**Kick-off: driverless low-lift pallet mover**

Mid-size warehouses ask us for a vehicle that takes full pallets from the packing lines to the dispatch lanes without a driver. People now do this with hand trucks, over three shifts. We plan 200 a year at a build cost below €30,000.

**Load**
- 1,500 kg on an 800 x 1,200 Euro pallet standing on the floor, taken from its 800 end. Each entry is 100 high and 227.5 wide, either side of a 145 block.
- The load's centre is 600 mm from the pallet's near end and up to 50 mm off the centre line.
- Lift the pallet at least 90 mm clear of the floor within 4 s; the lines use low rails.

**Travel**
- 1.0 m/s empty, 0.8 m/s laden, on slopes up to 2 % and floor swells of 3 mm.
- Turn within a radius of 1.65 m.
- At most 1,900 long, 1,100 wide and 1,650 high, for existing aisles and hatches.
- At most 450 kg, so that truck and load can share a 2 t goods lift.

**Duty**
- 6 running hours on a charge, at 15 pallets an hour over 40 m, returning empty.
- It charges unattended at our 48 V, 40 A docks, and by hand when flat.

**Surroundings**
- Dry halls, 5 to 40 °C, people everywhere, drinks spilled on top. ISO 3691-4 applies.
- It finds its way without changes to the building.
- Its highest point withstands a 200 N push from any side.
- Staff can lower the load of a dead truck and move it away.

**Shop**
We have the usual shop of an industrial truck builder: sheet metal, welding, machining, painting and assembly. Regular suppliers cover castings, forgings, gears, heat treatment, extrusions, plastics, rubber, circuit boards, hydraulics and drives.

The designer's answer:

Positions run from the cover's front (y = 0) toward the fork tips.

**1. Carry the load on rollers beneath it**
A counterbalanced truck would hold 1,500 kg about 0.7 m ahead of its axle. With its own weight 0.3 m behind the axle it would need 3,500 kg; the limit is 450. So two forks carry rollers near their tips. The drive wheel stands at y = 205, the load at 1,115 and the rollers at 1,383 lowered or 1,326 raised. The rollers take 77 to 81 % of the load, up to 11.9 kN. A load 50 mm off centre, on forks 195 from the centre line, adds 50/195 = 26 % to one fork.

**2. Forks that fit the entry**
Each fork is 180 wide with its top at 84: 16 mm spare above, 15 outside and 32.5 beside the block. It is bent from 6 mm S355. Rollers of 82 mm need a window in its top. The drive wheel on the centre line resists no tilt, so the worse fork puts 14.7 x (0.81/2 + 50/390) = 7.8 kN on its rollers, and about 8.4 with its share of the frame. One roller is rated at 5.5 kN, so two share it in a tandem bogie.

**3. One steered driving wheel**
Two fixed, differentially driven wheels would drag sideways, because the fork rollers fix the turning centre 1.2 m away. A swivelling pair would work but needs a second traction motor and gearbox, likely dearer than a small steering drive. One 250 x 75 wheel on the centre line steers to 90°, so the truck turns about the point between its rollers. Two castors steady it. They are sprung, or a swell under them would unload the drive wheel. A castor gains 37 N per mm, so 3 mm under both takes 0.22 kN of the empty truck's 1.8 kN.

**4. The motor lies over the tyre**
Laden, 1,880 kg with 2 % rolling drag (assumed) on a 2 % slope needs 18.4 kN x 0.04 = 0.74 kN, or 92 N m at the wheel. The motor gives 5.4 N m. Two spur stages, 17:69 and 14:83, make 24.1:1 and 130 N m before losses; I count on 110. At 1 m/s the motor turns at 1,840 rpm, below its 2,000. The stages also set the motor 183 above the axle, which leaves 8 mm between its flange and the tyre.

**5. Steering torque and the cable through the middle**
Scrubbing a 75 mm tyre under 6 kN takes about 0.7 x 6,000 x 0.019 = 80 N m. A 1.27 N m motor through a 50:1 reducer and an 18:72 gear pair gives 254 N m before losses, rated 200. A crossed roller bearing takes load and tilt in 22 mm of height. The drive's leads rise through the ring's 60 mm bore and twist freely over the 500 mm up to their first clamp. A second pinion turns an absolute encoder, so the angle is known at power-up.

**6. One cylinder lifts**
Load and fork frame weigh about 15.8 kN; friction brings this to an estimated 18.4. A plain screw at 40 mm/s would need 0.74 kW / 0.35 = 2.1 kW. A 40 mm cylinder gives 19.5 kN at 155 bar from a 1 kW pack, and trapped oil holds the load. A 32 mm bore gives only 14 kN at the 175 bar relief setting.

**7. The lift reaches the rollers by push rods**
A cylinder in each fork would need a flow divider to stay level under an off-centre load. Instead, links hang from the deck and rock a crank on the rising frame. The crank pushes a rod that swings the roller arm down. The rod works on a 30 mm lever and the roller on 145, so about 6.2 kN becomes 30 kN in each rod, and 39 in the worse one when the load is off centre. Two 20 x 20 bushes at each end then see 39,000/800 = 49 MPa. A turnbuckle in each rod levels its fork.

**8. Guides that forgive welding**
Four track rollers, 450 apart in height, guide the fork frame in short channels. The off-centre load puts 14.7 x 50/450 = 1.6 kN on a thrust pad. Shims and eccentric collars at the studs take up weld scatter, so the channels need no machining after welding.

**9. Seeing and stopping**
Two safety scanners sit in the front corners and two outside the 700 mm body, which the width limit allows. The 12 N m brake gives 12 x 24.1/0.125 = 2.3 kN at the floor. Even laden at 1 m/s the truck stops in 0.41 m, plus 0.15 m of delay, inside a 0.8 m field, if the tyre grips: it needs a friction of 2.3/4.6 = 0.5. With less, the field must grow. A safety edge backs this up. The navigation scanner stands on a 45 x 3 steel post, above low stock.

**10. Battery, pump and electrics go above the deck**
The forks take 1,150 of the length, so battery, pump and electrics are stacked above the wheel. A 48 V, 30 Ah lithium pack holds 1.44 kWh and weighs 18 kg; lead-acid would weigh about twice that.

**11. Covers for 200 a year**
An injection mould for a 640 x 918 cover would never pay back. Cover, hood, doors and pedestal are vacuum-formed ABS with at least 3° of draft on their sides. A foam strip under the cover's upper rim leads spills down the outside, past the electrics.

**Making**
- Chassis and fork frame: laser-cut plate and sawn sections, welded. The steering bearing's seat is milled after the rib and link lugs are on.
- Gear case and roller arms: sand castings, as pattern costs suit this volume. The arms are austempered, then bored.
- Gears: hobbed and case-hardened; the steering ring's teeth are induction-hardened, and the feedback pinion is acetal.
- Pins and crank shafts: 42CrMo4, hardened and ground.
- Shells, skirt, brackets: laser-cut, bent, then powder-coated or zinc-plated.
- Bought: motors, reducer, brake, wheels, hydraulics, battery, sensors, controls.

**Assembly and service**
1. Fit the steering bearing and ring, then the finished gearbox with its wheel.
2. Add steering gear and castors.
3. Set the guide shims, bring in the fork frame from behind and below, then turn the collars.
4. Fit cranks, links, rods, arms and rollers, then the cylinder.
5. Add power pack, switches, battery and electrics plate.
6. Fit roof, post, skirt, shells, scanners, doors, hood, head and, last, the cover.
7. Level the forks and test laden.

The battery slides out on the left, once the door there, the battery's two screws and its plugs are undone. The cover comes off after two screws and the arc lamp's plug.

**Check**
- 1,500 kg, 50 mm off centre: rollers met, 4.2 kN of 5.5. Roller arm to be tested: its slot is the weak spot, an estimated 310 MPa at 100 mm off centre. A plain ductile iron with a yield of 320 would leave only 3 %, too little for a part that keeps the load up. So the arm is of austempered ductile iron EN-GJS-800-10 with a yield of 500 MPa, 500/310 = 1.6. The forks' bending, and the fatigue of their heel welds over three shifts, are still to be worked out.
- Pallet entry: met, least gap 15 mm.
- Lift: met, 204 - 100 = 104 mm clear for 90, in 120/40 = 3 s for 4.
- Speeds and slope: met, 92 of 110 N m and 1,840 of 2,000 rpm.
- Swells: met; castors rise 10 and drop 4, for swells of 3.
- Turning: met, 1.46 m of 1.65 at the bumper's corner.
- Size: met, 1,710 x 990 x 1,490 within 1,900 x 1,100 x 1,650.
- Mass: to be tested; 380 kg is assumed.
- 6 hours: to be tested. The duty averages an estimated 210 W, or 6.9 h; steady laden travel empties the pack in 2 to 3.
- Charging: contacts met, 40 A at the dock, 20 A by hand socket. The pack's maker must confirm that it takes 40 A, 1.3 times its 30 Ah, from 5 °C up.
- ISO 3691-4: to be tested, with tyre grip in braking. Forks first, the load hides the strip behind it, so speed is held to 0.3 m/s. This stays open: the sites must be asked to mark these zones, or the fork end needs its own means of detecting people.
- Navigation, temperature and spills: to be tested.
- 200 N push: the post is met at 200 x 523/3,900 mm³ = 27 MPa, where S235 yields at 235; the head is to be tested.
- Dead truck: lowering met, by the valve's override behind the right door. Moving to be tested: the brake's hand release, behind the cover, has no latch and must be held while someone tows. Failing that, the drive end is lifted by its 28 mm holes.
- Cost: not costed; parts and labour must be added up against the €30,000 before release. One drive wheel, one cylinder and formed covers serve it.

design.py (build123d, millimetres) builds the pieces and their assembly, and ends with product, the parts list, where each made piece names the folder of its shop programs. Its other words: bodies: what moves as one, the first standing still; joins: how the copies of a body hold; joints: a tree, each at 0 in the pose drawn; stops: copies that meet at the end of a range; loops: pins that close a linkage; couples: gears, screws, belts and cables; rolls: how it runs on the floor; springs: their two ends; cables: drawn only; order: each copy with the way it comes from, and how far; show: about six seconds of the product at work; along: threaded on before the wire is fixed; carries: the load of its use; yearly: how many are made in a year; spec: the ratings, loads, sizes and flows of such a product; drives: what moves each axis; tools: tool points with their payload; unit: two parts of one bought reducer or screw. Part 1 of 6:

FILE: design.py
"""Driverless low-lift pallet mover, 1500 kg: one steered drive wheel, two sprung castors, hydraulic fork lift with push rods and tandem rollers.

x is across, y runs from the orange cover to the fork tips, z is up."""

import functools
import math

from build123d import *


CLEAR = {3: 3.4, 4: 4.5, 5: 5.5, 6: 6.6, 8: 9, 10: 11}  # clearance holes, ISO 273 medium
PITCH = {3: 0.5, 4: 0.7, 5: 0.8, 6: 1, 8: 1.25, 10: 1.5, 12: 1.75, 20: 2.5}
SIDES = (-1, 1)
EDGE_BREAK, FINGER = 0.3, 12.5  # on laser-cut edges that a hand meets, of pieces too large to tumble

# Body
WALL_X, WALL_T = 342, 6  # inner face of the side walls
SHELL_T = 1.5
SHELL_X = WALL_X + WALL_T
BODY_X = SHELL_X + SHELL_T
BODY_FRONT, BODY_BACK, BODY_CORNER = 40, 503, 28
BODY_FOOT, BODY_TOP = 142, 965
SHELL_LIP = 278  # inner edge of a shell's front flange
SHELL_SCREWS = [(y, z) for y in (92, 494) for z in (200, 560, 920)]
HATCH_Y, HATCH_Z, HATCH_W, HATCH_H = 265, 635, 220, 386  # the battery leaves here

# Vacuum-formed ABS
DRAFT = 3
COVER_W, COVER_H, COVER_DEEP, COVER_WALL = 640, 918, 40, 3.4
COVER_CORNER, COVER_FOOT_R, COVER_ARCH, COVER_EDGE = 90, 18, 2100, 10
COVER_FLAT, COVER_FALL, COVER_BLEND, COVER_GAP = 215, 7, 400, 0.5
FOAM_W, FOAM_T, FOAM_GAP, COVER_RETURN = 10, 8, 5.5, 12  # the rim follows the hood and squeezes a seal there
COVER_SCREW_X, COVER_SCREW_Z, DIMPLE_D, DIMPLE_Z = 298, 945, 18, 26
PEG_X, PEG_Y, PEG_HOLE = 120, 26, 14  # the cover stands on two pegs
COVER_RIB_W, COVER_RIB_T, COVER_RIB_Z = 610, 6, (410, 720)
HOOK_X, HOOK_Z, HOOK_H, HOOK_NOSE, COVER_DROP = 296, 860, 14, 8, 10  # two hooks drop behind the shells' flanges
ARC_LAMP_X, ARC_LAMP_Z = -42, 1022
HOOD_WALL, HOOD_EDGE, HOOD_FRONT = 3.2, 12, BODY_FRONT + 0.5
HOOD_TOP, RIDGE_X, GABLE = 1190, 128, 25
FACIA_Y, FACIA_Z, FACIA_LEAN = 44, 1030, 20
REAR_Y, REAR_Z, REAR_LEAN = 500, 1020, 30
HOOD_SCREW_Y, HOOD_SCREW_RISE = (130, 440), 22
PANEL_HOLE = 22.3  # IEC 60947-5-1 mounting hole
DISPLAY_AT, DISPLAY_W, DISPLAY_H, DISPLAY_RIM = (0, 96), 200, 118, 7  # places on the facia: across, and up its slope
KEY_AT, READER_AT, LAMP_AT = (-252, 68), (-160, 74), (158, 58)
BUTTONS_AT = [(170 + 41 * k, 98 - 15 * k) for k in range(3)]
STOP_Y, STOP_RISE = 360, 80  # a stop button on each side of the hood, clear of any load
ANTENNA_AT = (0, 95)  # on the rear slope, above the raised heel plate
ISOLATOR_AT, INLET_AT = (150, 100), (-150, 100)  # battery isolator and charging socket, beside the antenna
INLET_W, INLET_T, INLET_HOLE, INLET_SCREWS, INLET_L = 66, 4, 48, 52, 45  # the flange and body of both
DISPLAY_DEEP, DISPLAY_SCREWS = 36, 100
DOOR_W, DOOR_FOOT, DOOR_KNEE, DOOR_TOP, DOOR_DEEP, DOOR_WALL = 226, 300, 700, 856, 70, 3
DOOR_FLANGE, DOOR_EDGE = 22, 10
DOOR_SCREWS = [(HATCH_Y + s * (DOOR_W / 2 + 11), z) for s in SIDES for z in (315, 580, 845)]
GRILLE_W, GRILLE_H, GRILLE_Z, GRILLE_OUT, GRILLE_SLOTS, GRILLE_SCREW = 48, 400, 515, 34, 24, 190
VENT_D, VENTS, VENT_STEP = 25, 10, 36  # behind a grille

# Sensor post
POST_Y, POST_D, POST_WALL, POST_FOOT, POST_FOOT_T, POST_BOLTS = 300, 45, 3, 130, 6, 100
POST_WAY = POST_D + 3
POST_CAP_H, POST_CAP_IN, POST_BORE, POST_PCD = 10, 10, 20, 31
PEDESTAL_BASE, PEDESTAL_TOP, PEDESTAL_WALL = (240, 156), (122, 100), 3.1
HEAD_Z, HEAD_H, HEAD_W, HEAD_DEEP, HEAD_T, HEAD_CORNER = 1282, 126, 120, 100, 4, 8
HEAD_SCREWS, HEAD_SCREW_Y, PEDESTAL_SCREW_X = (28, 98), 32, 40
CAMERA_RISE, CAMERA_W, CAMERA_H, CAMERA_SCREW = 75, 90, 25, (30, 20)
BUZZER_RISE, BUZZER_THREAD = 33, 32
HEAD_VENT_AT, HEAD_VENT = (14, 109), (26, 10)
LEVEL_W, LEVEL_T, LEVEL_SCREWS = 88, 4, 68
LIDAR_W, LIDAR_H, LIDAR_SCREWS, LIDAR_OPTIC = 56, 42, 44, 48

# Skirt and scanner mounts
SKIRT_X, SKIRT_FRONT, SKIRT_BACK, SKIRT_CORNER, SKIRT_FOOT, SKIRT_T = 365, -20, 150, 80, 28, 4
LEDGE_Z, LEDGE_OVER = 136, 3
SLIT_X, SLIT_Z, SLIT_H, EYE_Z, EYE_H = 75, 111, 12, 100, 44
SKIRT_SCREWS = [(90, 112), (132, 112), (132, 78)]
EDGE_T, EDGE_H = 25, 30
SCANNER_W, SCANNER_H, SCANNER_SCREWS, OPTIC_D, OPTIC_H = 80, 50, 62, 66, 36  # safety scanners
SCANNER_SETBACK = 42  # corner scanners
SHELF_Z = SLIT_Z - OPTIC_H / 2 - SCANNER_H - SKIRT_T  # their beams lie in the middle of the slits
MOUNT_Y, MOUNT_W, MOUNT_REACH, MOUNT_Z, MOUNT_H, MOUNT_T = 228, 136, 132, 172, 70, 3
GUARD_REACH, GUARD_GAP, GUARD_T, SIDE_SCANNER = 147, 40, 5, 90  # a side scanner hangs in the foot and looks out between the two plates
SPACER_D = 14
SPACERS_AT = [(20, 0), (52, -52), (52, 52)]  # out from the wall and along it
MOUNT_SCREW_Y, MOUNT_SCREW_Z = 48, 152
SCANNER_WAY, WAY_D = (MOUNT_Y, MOUNT_Z - MOUNT_T - SCANNER_H / 2), 12
EDGE_WAY = (88, SKIRT_FOOT + EDGE_H / 2)  # the safety edge's lead

# Chassis
WALL_FRONT, WALL_FOOT, ROOF_Z = 72, 50, 958
DECK_Z, DECK_T, DECK_BACK, TONGUE_X, TONGUE_TIP, TONGUE_BACK = 423, 15, 398, 170, 70, 490
DECK_TOP = DECK_Z + DECK_T
DECK_WAYS, DECK_WAY_D = [(-315, 118), (315, 118), (318, 368)], 24
RIB_Y, RIB_T, RIB_H = 383, 12, 70
TIE, TIE_T, TIE_HOLES = 30, 20, (-290, -POST_BOLTS / 2, POST_BOLTS / 2, 290)
ROOF_T, ROOF_FRONT, ROOF_BACK, ROOF_LIP = 3, 82, 486, 44
HAND_HOLE, HAND_HOLES = (220, 85), [(s * 175, y) for s in SIDES for y in (188, 416)]
CHANNEL_Y, CHANNEL_W, CHANNEL_H, CHANNEL_WALL, CHANNEL_OVER = 448, 80, 35, 8, 25
UPRIGHT_W, UPRIGHT_T = 60, 10  # flat bar, for the rear tie too
CASTOR_X, CASTOR_Y, CASTOR_D, CASTOR_W, CASTOR_H, CASTOR_TRAIL = 259, 188, 100, 40, 165, 28
CASTOR_PLATE, CASTOR_HOLES, CASTOR_PLATE_T = (110, 85), (86, 60), 6
SEAT_T, SEAT_W, SEAT_X, GUSSET_T = 12, 116, 200, 8
TOW_AT, TOW_D = (280, 80), 28
CHARGER_AT, CHARGER_SCREWS, CHARGER_WAY = (368, 92), 76, (39, 17)

# Traction. u lies across the gear case, v up from the wheel's axle, w along it toward the lid.
DRIVE_Y, WHEEL_D, WHEEL_W, WHEEL_RIM, WHEEL_WEB, WHEEL_PILOT, WHEEL_PCD = 205, 250, 75, 216, 12, 40, 66
MODULE, BACKLASH, SHIFT = 2, 0.15, 0.3
MOTOR_TEETH, FIRST_TEETH, COUNTER_TEETH, FINAL_TEETH = 17, 69, 14, 83
COUNTER_V = MODULE * (COUNTER_TEETH + FINAL_TEETH) / 2
MOTOR_V = COUNTER_V + MODULE * (MOTOR_TEETH + FIRST_TEETH) / 2
CASE_R, CASE_TOP, CASE_TOP_U, CASE_WALL, CASE_ROOM_TOP = 101, 249, 95, 13, 222
CASE_SOLE = 95  # 30 above the floor and 2 above the skirt's foot: what passes under the bumper passes under the case
CASE_NOSE, CASE_PAD, CASE_BACK, CASE_FLOOR, CASE_RIM = 21, 37, 41, 55, 106
NOSE_D, PAD_W, CAST_DRAFT = 86, 108, 2
LID_T, SHIM_T, END_FLOAT = 20, 0.5, 0.2  # each shaft's shim is chosen by measurement to leave this float
LID_SCREWS = [(s * u, v) for u, v in ((47, -82), (94.5, 0), (92, 100), (88, 205), (32, 235)) for s in SIDES]
LID_DOWELS, LID_DOWEL = [(93, 50), (-91, 150)], 6
LID_SLOT_L, LID_SLOT_DEEP = 7, 12  # the first dowel places the lid; the second only turns it, in a slot that points at the first
OIL_LEVEL = 50  # the first gear dips 24 into the oil
OIL_PLUGS, BREATHER_AT, OIL_PLUG = [(0, -78), (62, OIL_LEVEL + 4)], (55, 205), 10  # drain and level; the breather's hole is the filler
NJ206, B6005, B6203, B6204 = (30, 62, 16), (25, 47, 12), (17, 40, 12), (20, 47, 14)  # bore, outside, width
SEAL_D, SEAL_OD, SEAL_W = 35, 52, 7
FLANGE_D, FLANGE_W, MAIN_W, SHAFT_END = 88, 18, 30, 121.5
COUNTER_W, COUNTER_SEAT, COUNTER_COLLAR = 45, 20, 23.5
FIRST_W, FINAL_W, PINION_W = (59, 77), (80, 104), (57, 78)
FINAL_HUB, FINAL_KEY, FIRST_KEY = 48, (8, 7, 40, 4), (6, 6, 16, 3.5)  # DIN 6885: width, height, length, seat depth
MOTOR_FRAME, MOTOR_L, MOTOR_PCD, MOTOR_PILOT, MOTOR_SHAFT = 100, 137, 115, 70, 14
BRAKE_OD, BRAKE_L, BRAKE_PCD, BRAKE_BORE, BRAKE_HUB = 103, 49.8, 90, 19, 30
ENCODER_D, ENCODER_L, ENCODER_SCREWS = 44, 18, 54
TIGHT, PLAY = 0.01, 0.05  # a bearing's or gear's seat, k5; a pin in its bush, f7

# Steering
STEER_MODULE, RING_TEETH, STEER_TEETH, REDUCER_RATIO = 3, 72, 18, 50
STEER_APART, FEEDBACK_ANGLE = STEER_MODULE * (RING_TEETH + STEER_TEETH) / 2, 45
RING_Z, RING_HUB, RING_STEP, RING_H, RING_PAD, RING_BORE = WHEEL_D / 2 + CASE_TOP, 200, 6, 28, 114, 60
SLEW_D, SLEW_OD, SLEW_B, SLEW_PITCH, SLEW_PCI, SLEW_PCO, SLEW_SCREWS, SLEW_RECESS = 80, 165, 22, 124, 97, 148, 10, 3
SLEW_Z, SLEW_SEAT, DECK_BORE = DECK_Z + SLEW_RECESS - SLEW_B, SLEW_OD + 0.15, 134
CASE_BOLT_R, CASE_BOLT_STEP, CASE_BOLT_COUNT, CASE_BOLT_DEEP = 92, 21, 6, 20
CASE_DOWELS, CASE_DOWEL, CASE_DOWEL_L = [(-56, s * 45) for s in SIDES], 8, 24  # they set the wheel square to the ring
RING_SLOT_L, RING_SLOT_W, RING_SLOT_DEEP = 9, CASE_DOWEL + PLAY, 14  # as on the lid, the second dowel stands in a slot that points at the first
PEG_R, STOP_PIN, LIMIT_ANGLE, STOP_ANGLE = 93, 12, 96, 108  # it steers to 90 degrees; the peg trips a switch at 92, then meets a pin
STEER_RANGE = round(STOP_ANGLE - 2 * math.degrees(math.asin(STOP_PIN / 2 / PEG_R)), 1)
REDUCER_FRAME, REDUCER_PILOT, REDUCER_PCD, REDUCER_H, REDUCER_SHAFT = 90, 80, 100, 125, 20
SERVO_FRAME, SERVO_L, SERVO_PCD, SERVO_PILOT = 60, 112, 70, 50
STEER_PINION_Z, STEER_FACE, STEER_HUB, STEER_PINION_H = 378, 26, 38, 40
FEEDBACK_Z, FEEDBACK_FACE, FEEDBACK_HUB, FEEDBACK_H, FEEDBACK_PILOT, FEEDBACK_PCD = 386, 14, 28, 32, 36, 48
FEEDBACK_SHAFT, FEEDBACK_SHOULDER, FEEDBACK_KEY = 10, 12, 3  # DIN 6885 key 3 x 3
SENSOR_L = 50  # M12 x 1 barrel, IEC 60947-5-2

# Forks and lift. The forks enter a Euro pallet's 100 x 227.5 openings.
LIFT, FORK_X, FORK_W, FORK_H, FORK_T, FORK_TOP, FORK_BEND, FORK_L = 120, 195, 180, 60, 6, 84, 8, 1150
TOE_L, TOE_TIP, TOE_H = 175, 64, 44
LOAD_CENTRE = 600  # from the heel: the middle of a Euro pallet
HEEL_Y, HEEL_T, HEEL_X, HEEL_TOP = 505, 10, 340, 975
HEEL_BACK = HEEL_Y + HEEL_T
CHEEK_X, CHEEK_T, CHEEK_FRONT, CHEEK_FOOT = 286, 12, 412, 124
GUIDE_Z, GUIDE_D, GUIDE_STUD = (250, 700), 63.5, 20
# Welding scatter is taken up at each stud: 3 either way across by none to six shims, 1.5 either way along by turning its eccentric collar.
GUIDE_SHIMS, GUIDE_SHIM_T, GUIDE_COLLAR, GUIDE_THROW, GUIDE_WASHER_T, GUIDE_STUD_L = 3, 1, 25, 1.5, 3, 44
BEAM_W, BEAM_H, BEAM_WALL, FOOT_BEAM_Z = 80, 60, 5, 135
LUG_T, CYLINDER_LUG, CYLINDER_EYE, CYLINDER_GAP = 12, 27, 25, 27
JIG_PLAY, PIN_SPARE = 0.25, 2  # a pin's play in lugs that are welded in a jig; its spare length at each end, for plate, weld and paint
CYLINDER_Y, CYLINDER_BORE, CYLINDER_ROD, CYLINDER_TUBE, CYLINDER_CLOSED, CYLINDER_PORT = 455, 40, 25, 50, 265, 36
CYLINDER_Z = DECK_TOP + CYLINDER_LUG
BEAM_Z = CYLINDER_Z + CYLINDER_CLOSED + CYLINDER_LUG
CRANK_AT, CRANK_ROD, CRANK_LINK = (468, 84), (-18, -38), (-184, 50)  # (y, z); the two pins from the shaft
CRANK_TUBE, CRANK_WALL, CRANK_HALF, CRANK_SHAFT, CRANK_LUG_T, CRANK_LUG_R, CRANK_LUG_FOOT = 45, 6, 65, 30, 20, 28, 34
KEEPER_L, KEEPER_W, KEEPER_T, KEEPER_SLOT, KEEPER_PLAY = 44, 25, 5, 5, 0.5  # a plate in a slot of each crank shaft
KEEPER_HOLES = [(s * 11, 25) for s in SIDES]
LINK_L, LINK_T, LINK_R, LINK_PIN, LEVER_T, LEVER_GAP = 250, 20, 20, 16, 20, 24
ARM_AT, ARM_ROD, ARM_L = (1238, 36), (-4, 30), 145
ARM_HALF, ARM_INSIDE, ARM_HUB, ARM_END, ARM_BRIDGE, ARM_LUG, ARM_LUG_R, ARM_TROUGH, ARM_PIN = 72.5, 60.3, 22, 18, 40, 33, 17, 25, 20
SPRING_PIN, PIVOT_LOCK_X, EYE_LOCK_ANGLE, LEVER_LOCK_ANGLE = 5, -58, 120, 75
EYE_GAP, SLOT_R, SLOT_FLOOR, SLOT_SLOPE = 22.4, 4, 4, 45  # the arm's slot for the rod's eye, its floor measured from the pivot's axis
BOSS_D, BOSS_T, BOSS_SPIGOT = 40, 9, 30
# At the rated load a push rod carries 30 kN: 38 MPa on the two bushes at each end, and a little over a third of what buckles it.
ROD_D, ROD_THREAD, ROD_PITCH, EYE_R, EYE_L, EYE_SHANK, SLEEVE_D, SLEEVE_L, ROD_IN = 30, 22, 1.5, 16, 50, 17, 32, 50, 26
ROD_THREAD_L, STUD_RELIEF, STUD_FLATS, STUD_HEX, ROD_NUT_H, ROD_PIN_L = 40, 5, 30, 14, 11, 70
ROLLER_D, ROLLER_W, ROLLER_APART, ROLLER_HUB, BOGIE_X, BOGIE_T, AXLE_END = 82, 90, 116, 60, 48.5, 10, 16  # a tread runs 7 from the bogie pin and 3.5 from the plates
ARM_TILT = math.degrees(math.asin((ROLLER_D / 2 - ARM_AT[1]) / ARM_L))
WINDOW_Y, WINDOW_W, TONGUE_Y, TONGUE_W = (1211, 1472), 104, 1020, 38
BUSH16, BUSH20, BUSH20_SHORT, BUSH30 = (16, 18, 10, 24), (20, 23, 16.5, 30), (20, 23, 11.5, 30), (30, 34, 26, 42)  # ISO 3547: bore, outside, length, flange
EYE_BUSH = (20, 23, 20)  # ISO 3547, plain
CLIPS = {10: (1, 9.6, 3.3), 14: (1, 13.4, 3.5), 20: (1.2, 19, 4), 25: (1.2, 23.9, 4.4)}  # DIN 471: thickness, groove, lug
CLIP_RINGS = {10: (1.8, 1.5, 3, 2.4), 14: (2.1, 1.7, 3.4, 3.3), 20: (2.6, 2, 4, 3.6), 25: (3, 2, 4, 4.2)}  # back, plier hole, lug's width, gap
CONDUIT_D, CONDUIT_Y, CONDUIT_L = 10, 640, 830
FORK_WAY, PALLET_SENSOR_Z, SPLITTER_AT = (FORK_X - 50, 50), 110, (117, 640)
CONDUIT_AT = (FORK_X - FORK_W / 2 + FORK_T + CONDUIT_D / 2, 68)
FLAG_AT, FLAG_H, FLAG_GAP = (430, 470), 10, 3  # the lift switches look across the truck, where the thrust pads hold this gap within 1, laden or not
SWITCH_BRACKET_X, SWITCH_BRACKET_Z, SWITCH_SCREWS = 252, FLAG_AT[1] + LIFT / 2, 100

# Power pack and battery
PACK_AT, PACK_Z, PACK_W, PACK_H, PACK_PORT_X, PACK_SCREWS = (232, 310), 600, 100, 44, -27, 44
PACK_T, PACK_FOOT = 6, 52
G14, G14_PITCH, FITTING_L, HOSE_D, HOSE_BEND = 13.2, 1.337, 34, 12, 50  # ISO 228 G1/4
BATTERY_X, BATTERY_L, BATTERY_W, BATTERY_H, BATTERY_TAB = -178, 266, 200, 215, 24
TRAY_T, TRAY_H, STRIP_W, STRIP_T, STRIP_Y, STRIP_SCREWS = 2, 50, 30, 10, 72, (-80, 60)
BATTERY_STOP, BATTERY_OUT, TRAY_TAB = (110, 45), 130, (20, 14)  # two screw heads meet the tray's tabs before the pack can tip; it is lifted over them
BATTERY_SCREW = -BATTERY_L / 2 - BATTERY_TAB / 2

# Electrics plate. A module: its middle (x, z), width, height, depth, and the plugs on its upper and lower edge.
PLATE_Y, PLATE_T, PLATE_X, PLATE_FOOT, LOWER_TIE_Z = 99, 6, 310, 446, 515
LANES, LANE_X, LANE_W, LANE_H = (757, 567), (-190, 0, 190), 176, 34
PLUG_L, PLUG_RISE, EAR = 12, 22, 12
MODULES = {
    "Computer": ((-190, 860), 164, 110, 55, ["display", "reader", "antenna"], ["battery bus", "lidar", "camera", "drives", "computer supply"]),
    "Safety controller": ((0, 860), 168, 110, 60, ["left stop", "right stop", "speed out", "torque off"], ["safety supply", "left corner", "left side", "edge", "brake", "traction encoder", "main coil", "main check", "pump coil", "angle", "right side", "right corner"]),
    "Traction drive": ((190, 860), 164, 110, 55, ["safe stop", "speed in"], ["stop out", "bus in", "bus out", "traction minus", "traction plus", "traction motor"]),
    "Converter": ((-195, 660), 140, 90, 35, ["key", "24 V"], ["48 V plus", "48 V minus"]),
    "Steering drive": ((190, 660), 150, 90, 45, ["steering encoder", "steering motor", "rear limit", "steering stop", "steering bus"], ["front limit", "steering plus", "steering minus"]),
    "Fuse block": ((-250, 485), 60, 60, 40, ["battery plus", "control fuse", "main fuse"], []),
    "Minus bar": ((-150, 485), 80, 60, 34, ["battery minus", "minus 1", "minus 2", "minus 3", "minus 4"], []),
    "Main contactor": ((68, 485), 56, 60, 55, ["main in", "main control", "mirror contact", "main out"], []),
    "Branch fuses": ((159, 485), 72, 60, 40, ["traction fuse", "pump fuse", "steering fuse", "branch in"], []),
    "Pump contactor": ((250, 485), 56, 60, 55, ["pump control", "pump in", "pump out"], []),
}
BOARD_AT, BOARD_W, BOARD_H, BOARD_T, BOARD_SCREWS, STANDOFF_H = (-2, 660), 160, 90, 1.6, (150, 80), 10
BOARD_PLUGS = (["board supply", "computer", "arc lamp", "buzzer", "buttons", "lamp", "safety"], ["low", "high", "valve", "fork loom"])
BOARD_STEP, BOARD_PROP = 19, 28
SADDLE_Y, SADDLE_DROP = 180, 42


UP = (Align.CENTER, Align.CENTER, Align.MIN)
DOWN = (Align.CENTER, Align.CENTER, Align.MAX)
CROSSWISE = Rot(0, 90, 0)  # a spring pin across a pin that lies along z


def sin(degrees):
    return math.sin(math.radians(degrees))


def cos(degrees):
    return math.cos(math.radians(degrees))


def tan(degrees):
    return math.tan(math.radians(degrees))


def polar(radius, degrees, centre=(0, 0)):
    return centre[0] + radius * cos(degrees), centre[1] + radius * sin(degrees)


def grid(across, along):
    return [(u * across / 2, v * along / 2) for u in SIDES for v in SIDES]


def mirrored(half):
    """A whole outline from its right half."""
    return [*half, *((-x, y) for x, y in reversed(half))]


def bent(points, t, r):
    """Section of a sheet that lies to the left of the line through points; r is the inside radius."""
    line = [Vector(*p) for p in points]
    ways = [(b - a).normalized() for a, b in zip(line, line[1:])]
    lefts = [Vector(-w.Y, w.X) for w in ways]
    mitres = [c + (m + n) * (t / (1 + m.dot(n))) for c, m, n in zip(line[1:], lefts, lefts[1:])]
    with BuildSketch() as section:
        Polygon(*line, line[-1] + lefts[-1] * t, *reversed(mitres), line[0] + lefts[0] * t, align=None)
        for corner, mitre, u, v in zip(line[1:], mitres, ways, ways[1:]):
            outside, inside = (corner, mitre) if u.cross(v).Z > 0 else (mitre, corner)
            fillet(section.vertices().sort_by_distance(inside)[0], r)
            fillet(section.vertices().sort_by_distance(outside)[0], r + t)
    return section.sketch


def flange(a, b, height, t, r):
    """A flange bent up on the edge a to b of a plate that lies from z = 0 to t, to the left of that edge."""
    start, way = Vector(*a), Vector(*b) - Vector(*a)
    with BuildPart() as leg:
        with BuildSketch(Plane(start, x_dir=(way.Y, -way.X, 0), z_dir=-way)):
            add(bent([(-1, 0), (r + t, 0), (r + t, height)], t, r))
        extrude(amount=-way.length)
    return leg.part


def cut_edges(part, t):
    """Where the laser's cut meets the two skins of a sheet that is t thick; holes that no finger enters are left out."""
    normals = {}
    for face in part.faces():
        for edge in face.edges():
            if abs(edge.length - t) > 0.001 and not (edge.is_closed and 2 * edge.radius < FINGER):
                normals.setdefault(edge, []).append(face.normal_at(edge @ 0.5))
    return ShapeList(edge for edge, (a, b) in normals.items() if a.dot(b) < cos(30))


def turned(profile):
    """A body of revolution about z from its (diameter, z) corners."""
    with BuildPart() as body:
        with BuildSketch(Plane.XZ):
            Polygon(*[(d / 2, z) for d, z in profile], align=None)
        revolve(axis=Axis.Z)
    return body.part


def faceted(planes, edge, inset):
    """The convex body behind planes with all edges rounded, its skin moved in by inset."""
    with BuildPart() as core:
        Box(3000, 3000, 3000)
        for plane in planes:
            split(bisect_by=plane.offset(-edge), keep=Keep.BOTTOM)
        offset(amount=edge - inset, kind=Kind.ARC)
    return core.part


def spot(point, z=(0, 0, 1), x=None):
    return Location(Plane(origin=point, x_dir=x, z_dir=z))


def rounded_hull(circles):
    """The outline drawn tight round (centre, radius) circles that are listed anticlockwise."""
    normals = []
    for (p, r), (q, s) in zip(circles, circles[1:] + circles[:1]):
        normals.append(math.degrees(math.atan2(q[1] - p[1], q[0] - p[0]) - math.acos((r - s) / math.dist(p, q))))
    with BuildSketch() as hull:
        with BuildLine():
            for k, (centre, r) in enumerate(circles):
                arc = CenterArc(centre, r, normals[k - 1], (normals[k] - normals[k - 1]) % 360)
                following, radius = circles[(k + 1) % len(circles)]
                Line(arc @ 1, polar(radius, normals[k], following))
        make_face()
    return hull.sketch


def toothed(module, teeth, shift=0):
    """Involute teeth of 20 degrees, one of them on +x."""
    pitch = module * teeth / 2
    base, tip, root = pitch * cos(20), pitch + module * (1 + shift), pitch - module * (1.25 - shift)
    involute = lambda r: math.degrees(math.sqrt((r / base) ** 2 - 1) - math.acos(base / r))
    half = lambda r: math.degrees((module * (math.pi / 2 + 2 * shift * tan(20)) - BACKLASH) / 2 / pitch) + involute(pitch) - involute(r)
    form = math.hypot(base, pitch * sin(20) - module * (1.25 - shift) / sin(20)) if pitch * sin(20) ** 2 > module * (1.25 - shift) else base
    form = max(form, root + 0.25 * module)
    corner = module * (math.pi / 4 - 1.25 * tan(20)) + BACKLASH / 2
    swept = lambda r: 180 / teeth - math.degrees(math.acos(root / r) + (corner - math.sqrt(r**2 - root**2)) / pitch)  # by the hob's corner
    foot, waist = swept(root), root + 0.35 * (form - root)
    radii = [form + (tip - form) * f for f in (0, 0.15, 0.5, 1)]
    with BuildSketch() as wheel:
        with BuildLine():
            flanks = [Edge.make_spline([Vector(polar(r, s * half(r))) for r in radii]) for s in SIDES]
            feet = [Edge.make_three_point_arc(polar(root, s * foot), polar(waist, s * swept(waist)), polar(form, s * half(form))) for s in SIDES]
            lands = [Edge.make_line(polar(r, a), polar(r, b)) for r, a, b in ((tip, -half(tip), half(tip)), (root, foot, 360 / teeth - foot))]
            tooth = [*flanks, *feet, *lands]
            add([edge.rotate(Axis.Z, 360 * k / teeth) for k in range(teeth) for edge in tooth])
        make_face()
    return wheel.sketch


def meshed(teeth, turn, toward, other):
    """The turn of a gear of other teeth that lies toward that angle from one of teeth."""
    return toward + 180 + (toward - turn) * teeth / other + 180 / other


def keyed(bore, width, to):
    with BuildSketch() as hole:
        Circle(bore / 2)
        Rectangle(to, width, align=(Align.MIN, Align.CENTER))
    return hole.sketch


# ---------------------------------------------------------------- covers

COVER_PLANE = Plane((0, BODY_FRONT, BODY_FOOT), x_dir=(1, 0, 0), z_dir=(0, -1, 0))
ARC_LAMP_PLACE = Pos(ARC_LAMP_X, ARC_LAMP_Z - BODY_FOOT, COVER_DEEP)
COVER_SCREWS = [(s * COVER_SCREW_X, COVER_SCREW_Z - BODY_FOOT) for s in SIDES]


def cover_outline(inset):
    with BuildSketch() as outline:
        with Locations((0, inset)):
            Rectangle(COVER_W - 2 * inset, 2 * COVER_H, align=(Align.CENTER, Align.MIN))
        with Locations((0, COVER_H - COVER_ARCH)):
            Circle(COVER_ARCH - inset, mode=Mode.INTERSECT)
        fillet(outline.vertices().sort_by(Axis.Y)[-2:], COVER_CORNER - inset)
        fillet(outline.vertices().sort_by(Axis.Y)[:2], COVER_FOOT_R - inset)
    return outline.sketch


def cover_plan(inset):
    """A flat middle that falls away to both sides."""
    with BuildSketch() as plan:
        knee = (COVER_FLAT - inset * tan(COVER_FALL / 2), COVER_DEEP - inset)
        Polygon(*mirrored([(COVER_W, -100), (COVER_W, knee[1] - (COVER_W - knee[0]) * tan(COVER_FALL)), knee]), align=None)
        fillet(plan.vertices().sort_by(Axis.Y)[-2:], COVER_BLEND - inset)
    return plan.sketch


def cover_form(inset, below=0):
    """The cover as a solid, its skin moved in by inset and its sides carried on below the rim."""
    with BuildPart() as form:
        with BuildSketch(Plane.XY.offset(-below)):
            add(cover_outline(inset / cos(DRAFT) - below * tan(DRAFT)))
        extrude(amount=COVER_DEEP + below + 5, taper=DRAFT)
        with BuildSketch(Plane.XZ):
            add(cover_plan(inset))
        extrude(amount=2 * COVER_H, both=True, mode=Mode.INTERSECT)
        front = [f for f in form.faces() if f.normal_at().Z > 0.9]
        fillet([e for f in front for e in f.edges() if sum(e in g.edges() for g in front) == 1], COVER_EDGE - inset)
        with Locations(*[(x, y, DIMPLE_Z - inset) for x, y in COVER_SCREWS]):  # flat seats for the two screws
            Cone(DIMPLE_D / 2 + inset * tan(15), DIMPLE_D / 2 + inset * tan(15) + 12 * tan(60), 12, align=UP, mode=Mode.SUBTRACT)
    return form.part


def hood_line(out):
    """The hood's front and facia from the side, moved out by so much: (y, z) of the cover at its foot, its knee and above the cover."""
    foot = (BODY_TOP - BODY_FOOT, BODY_FRONT - HOOD_FRONT + out / cos(DRAFT))
    knee = polar(out / cos((FACIA_LEAN - DRAFT) / 2), 90 - (FACIA_LEAN + DRAFT) / 2, (FACIA_Z - BODY_FOOT, BODY_FRONT - FACIA_Y))
    return [foot, knee, polar(50, -FACIA_LEAN, knee)]


COVER_RIM = [(-20, COVER_GAP), (BODY_TOP - BODY_FOOT - 25, COVER_GAP), *hood_line(FOAM_GAP)]


def make_cover():
    with BuildPart() as cover:
        add(cover_form(0, COVER_RETURN))
        add(cover_form(COVER_WALL, COVER_RETURN + 2), mode=Mode.SUBTRACT)
        with BuildSketch(Plane.YZ) as side:
            Polygon(*COVER_RIM, (COVER_RIM[-1][0], 2 * COVER_DEEP), (COVER_RIM[0][0], 2 * COVER_DEEP), align=None)
            fillet([v for v in side.vertices() if 2 * COVER_GAP < v.Y < COVER_DEEP], 6)
        extrude(amount=COVER_W, both=True, mode=Mode.INTERSECT)
        with Locations(*COVER_SCREWS):
            Cylinder(CLEAR[6] / 2, COVER_DEEP, align=UP, mode=Mode.SUBTRACT)
        with Locations(*[Location((s * PEG_X, 0, BODY_FRONT - PEG_Y), (90, 0, 0)) for s in SIDES]):
            Cylinder(PEG_HOLE / 2, 20, mode=Mode.SUBTRACT)
        with Locations(ARC_LAMP_PLACE):
            Cylinder(PANEL_HOLE / 2, 20, mode=Mode.SUBTRACT)
    return cover.part


def make_cover_seal():
    """Stuck to the hood in an arch under the cover's rim: what runs off the facia goes down the outside, past the electrics."""
    with BuildPart() as seal:
        with BuildSketch():
            add(cover_outline((COVER_WALL - FOAM_W) / 2))
            add(cover_outline((COVER_WALL + FOAM_W) / 2), mode=Mode.SUBTRACT)
        extrude(amount=COVER_DEEP, both=True)
        with BuildSketch(Plane.YZ):
            Polygon(*hood_line(0), *reversed(hood_line(FOAM_T)), align=None)
        extrude(amount=COVER_W, both=True, mode=Mode.INTERSECT)
    return seal.part


def make_cover_rib():
    """Its ends stand on the shells' front flanges."""
    with BuildPart() as rib:
        with BuildSketch():
            add(cover_plan(COVER_WALL))
            Rectangle(COVER_RIB_W, COVER_DEEP, align=(Align.CENTER, Align.MIN), mode=Mode.INTERSECT)
        extrude(amount=COVER_RIB_T)
    return rib.part


HOOK_OUT = COVER_DEEP - COVER_WALL - (HOOK_X - COVER_FLAT + COVER_WALL * tan(COVER_FALL / 2)) * tan(COVER_FALL)  # from the cover's inner face to the flange
HOOK_SLOT_X = HOOK_X - HOOK_OUT * tan(COVER_FALL)


def make_cover_hook():
    """Stands square on the cover's inner face; x points inward."""
    throat = HOOK_OUT + SHELL_T + 2
    with BuildPart() as hook:
        with BuildSketch() as plate:
            Polygon((0, -20), (HOOK_OUT - 8, 0), (throat, 0), (throat + 1.5, -HOOK_NOSE), (throat + 9, -HOOK_NOSE), (throat + 9, HOOK_H), (HOOK_OUT - 8, HOOK_H), (0, HOOK_H + 20), align=None)
            fillet([v for v in plate.vertices() if v.X > 0], 2)
        extrude(amount=COVER_RIB_T / 2, both=True)
    return hook.part


# The hood's origin is the middle of its rim's front edge, carried to y = 0.
FACIA = Plane((0, FACIA_Y, FACIA_Z - BODY_TOP), x_dir=(1, 0, 0), z_dir=(0, -cos(FACIA_LEAN), sin(FACIA_LEAN)))
REAR = Plane((0, REAR_Y, REAR_Z - BODY_TOP), x_dir=(-1, 0, 0), z_dir=(0, cos(REAR_LEAN), sin(REAR_LEAN)))
HOOD_SIDES = [Plane((s * BODY_X, 0, 0), x_dir=(0, s, 0), z_dir=(s * cos(DRAFT), 0, sin(DRAFT))) for s in SIDES]
HOOD_SCREWS = [side * Pos(s * y, HOOD_SCREW_RISE) for s, side in zip(SIDES, HOOD_SIDES) for y in HOOD_SCREW_Y]
HOOD_CONTROLS = [*(FACIA * Pos(*p) for p in (KEY_AT, READER_AT, LAMP_AT, *BUTTONS_AT)), *(side * Pos(s * STOP_Y, STOP_RISE) for s, side in zip(SIDES, HOOD_SIDES)), REAR * Pos(*ANTENNA_AT)]
HOOD_INLETS = [REAR * Pos(*p) for p in (ISOLATOR_AT, INLET_AT)]
INLET_HOLES = [place * Pos(*p) for place in HOOD_INLETS for p in grid(INLET_SCREWS, INLET_SCREWS)]
HOOD_HOLES = [(PANEL_HOLE, HOOD_CONTROLS), (CLEAR[5], HOOD_SCREWS), (INLET_HOLE, HOOD_INLETS), (CLEAR[4], INLET_HOLES)]


def hood_form(inset, below=0):
    planes = [FACIA, REAR, *HOOD_SIDES, Plane.XY.offset(HOOD_TOP - BODY_TOP), Plane((0, 0, -100), z_dir=(0, 0, -1))]
    planes += [Plane((0, y, 0), z_dir=(0, s * cos(DRAFT), sin(DRAFT))) for s, y in zip(SIDES, (HOOD_FRONT, BODY_BACK))]
    planes += [Plane((s * RIDGE_X, 0, HOOD_TOP - BODY_TOP), z_dir=(s * sin(GABLE), 0, cos(GABLE))) for s in SIDES]
    planes += [Plane((s * BODY_X, BODY_FRONT + BODY_CORNER, 0), z_dir=(s * cos(45), -sin(45), tan(DRAFT))) for s in SIDES]
    with BuildPart() as form:
        add(faceted(planes, HOOD_EDGE, inset))
        split(bisect_by=Plane.XY.offset(-below), keep=Keep.TOP)
    return form.part


def make_hood():
    with BuildPart() as hood:
        add(hood_form(0))
        add(hood_form(HOOD_WALL, 2), mode=Mode.SUBTRACT)
        with BuildSketch(FACIA):
            with Locations(DISPLAY_AT):
                RectangleRounded(DISPLAY_W - 2 * DISPLAY_RIM, DISPLAY_H - 2 * DISPLAY_RIM, 4)
        extrude(amount=-2 * HOOD_WALL, mode=Mode.SUBTRACT)
        for d, places in HOOD_HOLES:
            with Locations(*places):
                Cylinder(d / 2, 4 * HOOD_WALL, mode=Mode.SUBTRACT)
        with Locations((0, POST_Y, HOOD_TOP - BODY_TOP)):
            Cylinder(POST_WAY / 2, 4 * HOOD_WALL, mode=Mode.SUBTRACT)
    return hood.part


PEDESTAL_H = HEAD_Z - HOOD_TOP - 0.5


def pedestal_form(inset, below=0):
    (base_x, base_y), (top_x, top_y) = PEDESTAL_BASE, PEDESTAL_TOP
    planes = [Plane.XY.offset(PEDESTAL_H), Plane((0, 0, -60), z_dir=(0, 0, -1))]
    planes += [Plane((s * base_x / 2, 0, 0), z_dir=(s * PEDESTAL_H, 0, (base_x - top_x) / 2)) for s in SIDES]
    planes += [Plane((0, s * base_y / 2, 0), z_dir=(0, s * PEDESTAL_H, (base_y - top_y) / 2)) for s in SIDES]
    with BuildPart() as form:
        add(faceted(planes, HOOD_EDGE, inset))
        split(bisect_by=Plane.XY.offset(-below), keep=Keep.TOP)
    return form.part


def make_pedestal():
    with BuildPart() as pedestal:
        add(pedestal_form(0))
        add(pedestal_form(PEDESTAL_WALL, 2), mode=Mode.SUBTRACT)
        Hole(POST_WAY / 2)
        with GridLocations(2 * PEDESTAL_SCREW_X, 0, 2, 1):
            Hole(CLEAR[4] / 2)
    return pedestal.part


# A door's origin lies on the shell under its middle, at floor level; z points away from the body.
DOOR_FACES = [Plane((s * (DOOR_W / 2 - GRILLE_OUT * tan(DRAFT)), GRILLE_Z, GRILLE_OUT), x_dir=(sin(DRAFT), 0, -s * cos(DRAFT)), z_dir=(s * cos(DRAFT), 0, sin(DRAFT))) for s in SIDES]
DOOR_HOLES = [(y - HATCH_Y, z) for y, z in DOOR_SCREWS]
DOOR_BLANK = (DOOR_W + 2 * DOOR_FLANGE, DOOR_TOP - DOOR_FOOT + 2 * DOOR_FLANGE)


def door_form(inset):
    """The bulge with its rounded shoulder, standing on a slab whose top is the flange."""
    radius = ((DOOR_TOP - DOOR_KNEE) ** 2 + DOOR_DEEP**2) / (2 * DOOR_DEEP)
    with BuildPart() as form:
        with BuildSketch(Plane.YZ):
            with Locations((DOOR_KNEE, DOOR_DEEP - radius)):
                Circle(radius - inset)
                Rectangle(DOOR_KNEE, 2 * (radius - inset), align=(Align.MAX, Align.CENTER))
        extrude(amount=DOOR_W, both=True)
        split(bisect_by=Plane.XY.offset(-20), keep=Keep.TOP)
        for plane in (*DOOR_FACES, Plane((0, DOOR_FOOT, 0), z_dir=(0, -cos(DRAFT), sin(DRAFT)))):
            split(bisect_by=plane.offset(-inset), keep=Keep.BOTTOM)
        floor = form.faces().sort_by(Axis.Z)[0].edges()
        fillet([e for e in form.edges() if e not in floor and abs(e.center().Y - DOOR_KNEE) > 0.1], DOOR_EDGE - inset)
        with Locations((0, (DOOR_FOOT + DOOR_TOP) / 2, DOOR_WALL - inset)):
            Box(DOOR_BLANK[0] + 60, DOOR_BLANK[1] + 60, 30, align=DOWN)
        flange_top = [f for f in form.faces().filter_by(Plane.XY) if f.inner_wires()][0]
        fillet(flange_top.inner_wires()[0].edges(), 2 + inset)
    return form.part


def make_door():
    with BuildPart() as door:
        add(door_form(0))
        add(door_form(DOOR_WALL), mode=Mode.SUBTRACT)
        with BuildSketch():
            with Locations((0, (DOOR_FOOT + DOOR_TOP) / 2)):
                RectangleRounded(*DOOR_BLANK, 15)
        extrude(amount=2 * DOOR_DEEP, mode=Mode.INTERSECT)
        with Locations(*DOOR_HOLES):
            Cylinder(CLEAR[6] / 2, 4 * DOOR_WALL, mode=Mode.SUBTRACT)
        with Locations(*DOOR_FACES):
            with GridLocations(0, VENT_STEP, 1, VENTS):
                Cylinder(VENT_D / 2, 4 * DOOR_WALL, mode=Mode.SUBTRACT)
            with GridLocations(0, 2 * GRILLE_SCREW, 1, 2):
                Cylinder(CLEAR[4] / 2, 4 * DOOR_WALL, mode=Mode.SUBTRACT)
    return door.part


def make_grille(edge=EDGE_BREAK):
    with BuildPart() as grille:
        with BuildSketch():
            RectangleRounded(GRILLE_W, GRILLE_H, 6)
            with GridLocations(0, 15, 1, GRILLE_SLOTS):
                SlotOverall(GRILLE_W - 14, 6, mode=Mode.SUBTRACT)
            with GridLocations(0, 2 * GRILLE_SCREW, 1, 2):
                Circle(CLEAR[4] / 2, mode=Mode.SUBTRACT)
        extrude(amount=SHELL_T)
        if edge:
            chamfer(cut_edges(grille.part, SHELL_T), edge)
    return grille.part


CLINCH = {5: (6.4, 8.7, 2), 6: (8.7, 11, 4)}  # self-clinching nuts: hole, body, height


def make_right_shell(edge=EDGE_BREAK):
    with BuildPart() as shell:
        with BuildSketch():
            add(bent([(SHELL_LIP, BODY_FRONT), (BODY_X - BODY_CORNER, BODY_FRONT), (BODY_X, BODY_FRONT + BODY_CORNER), (BODY_X, BODY_BACK)], SHELL_T, 2))
        extrude(amount=BODY_TOP - BODY_FOOT - 1)
        with BuildSketch(Plane.YZ.offset(SHELL_X).shift_origin((SHELL_X, 0, -BODY_FOOT))):
            with Locations((HATCH_Y, HATCH_Z)):
                RectangleRounded(HATCH_W, HATCH_H, 10)
            with Locations((MOUNT_Y, MOUNT_Z + 5)):
                RectangleRounded(MOUNT_W + 6, 100, 4, align=(Align.CENTER, Align.MAX))
            with Locations(*SHELL_SCREWS, *DOOR_SCREWS):
                Circle(CLEAR[6] / 2)
        extrude(amount=SHELL_T, mode=Mode.SUBTRACT)
        with Locations(Location((COVER_SCREW_X, BODY_FRONT, COVER_SCREW_Z - BODY_FOOT), (90, 0, 0))):
            Cylinder(CLINCH[6][0] / 2, 4 * SHELL_T, mode=Mode.SUBTRACT)
        with BuildSketch(Plane.XZ.offset(-BODY_FRONT)):  # the cover's hook goes through here
            with Locations((HOOK_SLOT_X, HOOK_Z - BODY_FOOT + (HOOK_H + COVER_DROP) / 2)):
                RectangleRounded(COVER_RIB_T + 5, HOOK_H + COVER_DROP + 3, 1)
        extrude(amount=-SHELL_T, mode=Mode.SUBTRACT)
        if edge:
            chamfer(cut_edges(shell.part, SHELL_T), edge)
    return shell.part


def make_left_shell(edge=EDGE_BREAK):
    with BuildPart() as shell:
        add(mirror(make_right_shell(edge), Plane.YZ, mode=Mode.PRIVATE))
    return shell.part


SKIRT_PLAN = [(SKIRT_X - SKIRT_CORNER, SKIRT_FRONT), (SKIRT_X, SKIRT_FRONT + SKIRT_CORNER), (SKIRT_X, SKIRT_BACK)]
SKIRT_LINE = [*((-x, y) for x, y in reversed(SKIRT_PLAN)), *SKIRT_PLAN]
SKIRT_BEND = 5


def make_skirt(edge=EDGE_BREAK):
    with BuildPart() as skirt:
        with BuildSketch(Plane.XY.offset(SKIRT_FOOT)):
            add(bent(SKIRT_LINE, SKIRT_T, SKIRT_BEND))
        extrude(amount=LEDGE_Z - SKIRT_FOOT)
        for s in SIDES:
            with BuildSketch(Plane.XZ.offset(-SKIRT_FRONT)):  # each slit runs on round the bend into its scanner's window
                with Locations((s * (SLIT_X + SKIRT_X - SKIRT_CORNER / 2) / 2, SLIT_Z)):
                    SlotOverall(SKIRT_X - SKIRT_CORNER / 2 - SLIT_X, SLIT_H)
            extrude(amount=-SKIRT_CORNER / 2, mode=Mode.SUBTRACT)
            with BuildSketch(Plane((s * (SKIRT_X - SKIRT_CORNER / 2), SKIRT_FRONT + SKIRT_CORNER / 2, EYE_Z), x_dir=(1, s, 0), z_dir=(s, -1, 0))):
                RectangleRounded(SKIRT_CORNER - 6, EYE_H, 8)
            extrude(amount=-SKIRT_T, mode=Mode.SUBTRACT)
        with BuildSketch(Plane.YZ):
            with Locations(*SKIRT_SCREWS):
                Circle(CLEAR[6] / 2)
            with Locations(EDGE_WAY):
                Circle(4)
        extrude(amount=SKIRT_X, both=True, mode=Mode.SUBTRACT)
        if edge:  # the upper edge stays square for the ledge's weld
            chamfer([e for e in cut_edges(skirt.part, SKIRT_T) if e.center().Z < LEDGE_Z - edge], edge)
    return skirt.part


def make_ledge(edge=EDGE_BREAK):
    with BuildPart() as ledge:
        with BuildSketch() as plan:
            reach, knee = SKIRT_X + LEDGE_OVER, SKIRT_X - SKIRT_CORNER + LEDGE_OVER
            Polygon(*mirrored([(knee, SKIRT_FRONT), (reach, SKIRT_FRONT + SKIRT_CORNER), (reach, SKIRT_BACK), (BODY_X, SKIRT_BACK), (BODY_X, WALL_FRONT - 2), (BODY_X - 24, BODY_FRONT + 6)]), align=None)
            fillet([v for v in plan.vertices() if abs(v.X) >= knee and v.Y < BODY_FRONT or abs(v.X) == reach], 12)
            with Locations((0, DRIVE_Y)):  # the gear case swings here
                Circle(172, mode=Mode.SUBTRACT)
            with Locations(*[(s * PEG_X, PEG_Y) for s in SIDES]):
                Circle(CLEAR[8] / 2, mode=Mode.SUBTRACT)
        extrude(amount=SKIRT_T)
        if edge:
            chamfer(cut_edges(ledge.part, SKIRT_T), edge)
    return ledge.part


SKIRT_BOSS_D, SKIRT_BOSS_L = 18, SKIRT_X - SKIRT_T - SHELL_X


def make_skirt_boss():
    with BuildPart() as boss:
        Cylinder(SKIRT_BOSS_D / 2, SKIRT_BOSS_L, align=UP)
        Hole(CLEAR[6] / 2)
    return boss.part


# A corner scanner's place: x looks out through the skirt's corner.
CORNER_PLACES = [spot((s * (SKIRT_X - SKIRT_CORNER / 2), SKIRT_FRONT + SKIRT_CORNER / 2, SHELF_Z), x=(s, -1, 0)) * Pos(-SKIRT_T - SCANNER_SETBACK, 0) for s in SIDES]
SCANNER_HOLES, LIDAR_HOLES = grid(SCANNER_SCREWS, SCANNER_SCREWS), grid(LIDAR_SCREWS, LIDAR_SCREWS)


def make_scanner_shelf():
    with BuildPart() as shelf:
        with BuildSketch() as plate:
            with Locations((SCANNER_SETBACK, 0)):
                Rectangle(SCANNER_SETBACK + SCANNER_W / 2, SCANNER_W, align=(Align.MAX, Align.CENTER))
            fillet(plate.vertices().group_by(Axis.X)[0], (SCANNER_W - SCANNER_SCREWS) / 2)
            with Locations(*SCANNER_HOLES[::3]):
                Circle(CLEAR[4] / 2, mode=Mode.SUBTRACT)
        extrude(amount=SKIRT_T)
    return shelf.part


def make_safety_edge():
    with BuildPart() as edge:
        with BuildSketch():
            add(bent(SKIRT_LINE[::-1], EDGE_T, SKIRT_BEND + SKIRT_T))
        extrude(amount=EDGE_H)
        outer = [e for e in edge.edges() if abs((e % 0.5).Z) < 0.1 and max(abs(e.center().X) - SKIRT_X, SKIRT_FRONT - e.center().Y, (abs(e.center().X) - e.center().Y - SKIRT_X + SKIRT_CORNER + SKIRT_FRONT) * cos(45)) > 0.7 * EDGE_T]
        fillet(outer, 0.4 * EDGE_H)
    return edge.part


def make_mount_foot():
    """Drawn upside down: x out from the side wall, z down from its top face."""
    rim, half = 2 * MOUNT_T, MOUNT_W / 2 - 2 * MOUNT_T
    with BuildPart() as foot:
        with BuildSketch():
            with Locations((rim, 0)):
                Rectangle(MOUNT_REACH - rim, 2 * half, align=(Align.MIN, Align.CENTER))
            with Locations(*SPACERS_AT):
                Circle(CLEAR[6] / 2, mode=Mode.SUBTRACT)
            with Locations((SIDE_SCANNER, 0)):
                Circle(OPTIC_D / 2 + 1, mode=Mode.SUBTRACT)
                with Locations(*SCANNER_HOLES[1:3]):
                    Circle(CLEAR[4] / 2, mode=Mode.SUBTRACT)
        extrude(amount=MOUNT_T)
        add(flange((rim, half - 3), (rim, 3 - half), MOUNT_H, MOUNT_T, MOUNT_T))
        add(flange((rim + 3, -half), (MOUNT_REACH, -half), MOUNT_H, MOUNT_T, MOUNT_T))
        add(flange((MOUNT_REACH, half), (rim + 3, half), MOUNT_H, MOUNT_T, MOUNT_T))
        with Locations(*[(0, s * (MOUNT_W - MOUNT_T) / 2, MOUNT_H) for s in SIDES]):  # the sides stand against the wall
            Box(rim + 3, MOUNT_T, MOUNT_H - 3 * rim, align=(Align.MIN, Align.CENTER, Align.MAX))
        chamfer(foot.edges().filter_by(Axis.Y).group_by(Axis.X)[-1].group_by(Axis.Z)[-1], 22)
        with BuildSketch(Plane.YZ):  # slotted, to aim the scanner
            with Locations(*[(s * MOUNT_SCREW_Y, MOUNT_Z - MOUNT_SCREW_Z) for s in SIDES]):
                SlotOverall(CLEAR[6] + 5, CLEAR[6], rotation=90)
            with Locations((0, MOUNT_Z - SCANNER_WAY[1])):  # clear of the lead's bush
                Circle(WAY_D / 2 + 5)
        extrude(amount=MOUNT_T, mode=Mode.SUBTRACT)
    return foot.part

def guard_outline(reach):
    with BuildSketch() as outline:
        with Locations((4, 0)):
            Rectangle(reach - 4, MOUNT_W + 4, align=(Align.MIN, Align.CENTER))
        fillet(outline.vertices().group_by(Axis.X)[-1], 24)
        with Locations(*SPACERS_AT):
            Circle(CLEAR[6] / 2, mode=Mode.SUBTRACT)
    return outline.sketch


def make_mount_plate():
    with BuildPart() as plate:
        extrude(guard_outline(MOUNT_REACH), MOUNT_T)
        with Locations((SIDE_SCANNER, 0)):
            Hole(OPTIC_D / 2 + 1)
            with Locations(*SCANNER_HOLES[::3]):
                Hole(CLEAR[4] / 2)
    return plate.part


def make_guard_plate():
    with BuildPart() as plate:
        extrude(guard_outline(GUARD_REACH), GUARD_T)
    return plate.part


def make_guard_spacer():
    with BuildPart() as spacer:
        Cylinder(SPACER_D / 2, GUARD_GAP, align=UP)
        Hole(CLEAR[6] / 2)
    return spacer.part


COVER_BOSS_L = DIMPLE_Z - COVER_WALL


def make_cover_boss():
    with BuildPart() as boss:
        Cylinder(DIMPLE_D / 2, COVER_BOSS_L, align=UP)
        Hole(CLEAR[6] / 2)
    return boss.part


def make_display_clamp():
    half = DISPLAY_W / 2 - 1
    with BuildPart() as clamp:
        with BuildSketch(Plane.XZ):
            add(bent([(-half, -HOOD_WALL), (-half, -DISPLAY_DEEP - SHELL_T), (half, -DISPLAY_DEEP - SHELL_T), (half, -HOOD_WALL)], SHELL_T, 2))
        extrude(amount=25, both=True)
        with GridLocations(DISPLAY_SCREWS, 0, 2, 1):
            Hole(CLEAR[4] / 2)
    return clamp.part


# ---------------------------------------------------------------- sensor post

POST_Z = ROOF_Z + ROOF_T + POST_FOOT_T
POST_SCREWS = [polar(POST_PCD / 2, 45 + 90 * k) for k in range(4)]


def make_post_foot():
    with BuildPart() as foot:
        with BuildSketch():
            RectangleRounded(POST_FOOT, POST_FOOT, 12)
            Circle(POST_D / 2 - 2 * POST_WALL, mode=Mode.SUBTRACT)
            with GridLocations(POST_BOLTS, POST_BOLTS, 2, 2):
                Circle(CLEAR[6] / 2, mode=Mode.SUBTRACT)
        extrude(amount=POST_FOOT_T)
    return foot.part


POST_L = HEAD_Z - POST_CAP_H - POST_Z


def make_post():
    with BuildPart() as post:
        Cylinder(POST_D / 2, POST_L, align=UP)
        Hole(POST_D / 2 - POST_WALL)
    return post.part


POST_CAP = [(POST_D - 2 * POST_WALL - 1.5, -POST_CAP_IN), (POST_D - 2 * POST_WALL - 0.5, 0.5 - POST_CAP_IN), (POST_D - 2 * POST_WALL - 0.5, 0), (POST_D, 0), (POST_D, POST_CAP_H)]


def make_post_cap():
    with BuildPart() as cap:
        add(turned([(POST_BORE, -POST_CAP_IN), *POST_CAP, (POST_BORE, POST_CAP_H)]))
        with Locations(*[(*p, POST_CAP_H) for p in POST_SCREWS]):
            Hole(2.5)
    return cap.part


def make_head_bracket():
    back, neck = HEAD_DEEP / 2, HEAD_W / 2 - 2 * HEAD_T
    with BuildPart() as bracket:
        with BuildSketch(Plane.YZ):
            add(bent([(-back, 0), (back, 0), (back, HEAD_H), (-back, HEAD_H)], HEAD_T, HEAD_T))
        extrude(amount=HEAD_W / 2, both=True)
        with BuildSketch():
            with Locations((0, -5)):
                RectangleRounded(HEAD_W - 1, HEAD_DEEP - 11, HEAD_CORNER)
            with Locations((0, back / 2)):
                Rectangle(2 * neck, back)
        extrude(amount=HEAD_H, mode=Mode.INTERSECT)
        with Locations(Plane.XZ.offset(-back)):
            add(flange((neck, 12), (neck, HEAD_H - 12), 28, HEAD_T, HEAD_T))
            add(flange((-neck, HEAD_H - 12), (-neck, 12), 28, HEAD_T, HEAD_T))
        with BuildSketch():
            Circle(POST_BORE / 2 + 0.25)
            with Locations(*POST_SCREWS):
                Circle(CLEAR[5] / 2)
            with GridLocations(2 * PEDESTAL_SCREW_X, 0, 2, 1):
                Circle(2)
        extrude(amount=HEAD_T, mode=Mode.SUBTRACT)
        with BuildSketch(Plane.XY.offset(HEAD_H)):
            Circle(36)
            with GridLocations(LEVEL_SCREWS, LEVEL_SCREWS, 2, 2):
                Circle(2)
        extrude(amount=-HEAD_T, mode=Mode.SUBTRACT)
        with BuildSketch(Plane.YZ):
            with Locations(*[(HEAD_SCREW_Y, z) for z in HEAD_SCREWS]):
                Circle(2)
        extrude(amount=HEAD_W, both=True, mode=Mode.SUBTRACT)
    return bracket.part


HEAD_FRONT = Plane.XZ.offset(HEAD_DEEP / 2 + SHELL_T)
CAMERA_HOLES = [(s * CAMERA_SCREW[0], CAMERA_SCREW[1]) for s in SIDES]


def make_head_cover():
    x, y = HEAD_W / 2 + SHELL_T, HEAD_DEEP / 2
    with BuildPart() as cover:
        with BuildSketch():
            add(bent([(-x, y), (-x, -y - SHELL_T), (x, -y - SHELL_T), (x, y)], SHELL_T, HEAD_CORNER - 2))
        extrude(amount=HEAD_H)
        with BuildSketch(HEAD_FRONT):
            with Locations((0, CAMERA_RISE)):
                RectangleRounded(CAMERA_W + 1, CAMERA_H + 1, 10)
                with Locations(*CAMERA_HOLES):
                    Circle(CLEAR[3] / 2)
            with Locations((0, BUZZER_RISE)):
                Circle(BUZZER_THREAD / 2 + 0.25)
            with Locations(HEAD_VENT_AT):
                SlotOverall(*HEAD_VENT)
        extrude(amount=-SHELL_T, mode=Mode.SUBTRACT)
        with BuildSketch(Plane.YZ):
            with Locations(*[(HEAD_SCREW_Y, z) for z in HEAD_SCREWS]):
                Circle(CLEAR[4] / 2)
        extrude(amount=HEAD_W, both=True, mode=Mode.SUBTRACT)
    return cover.part
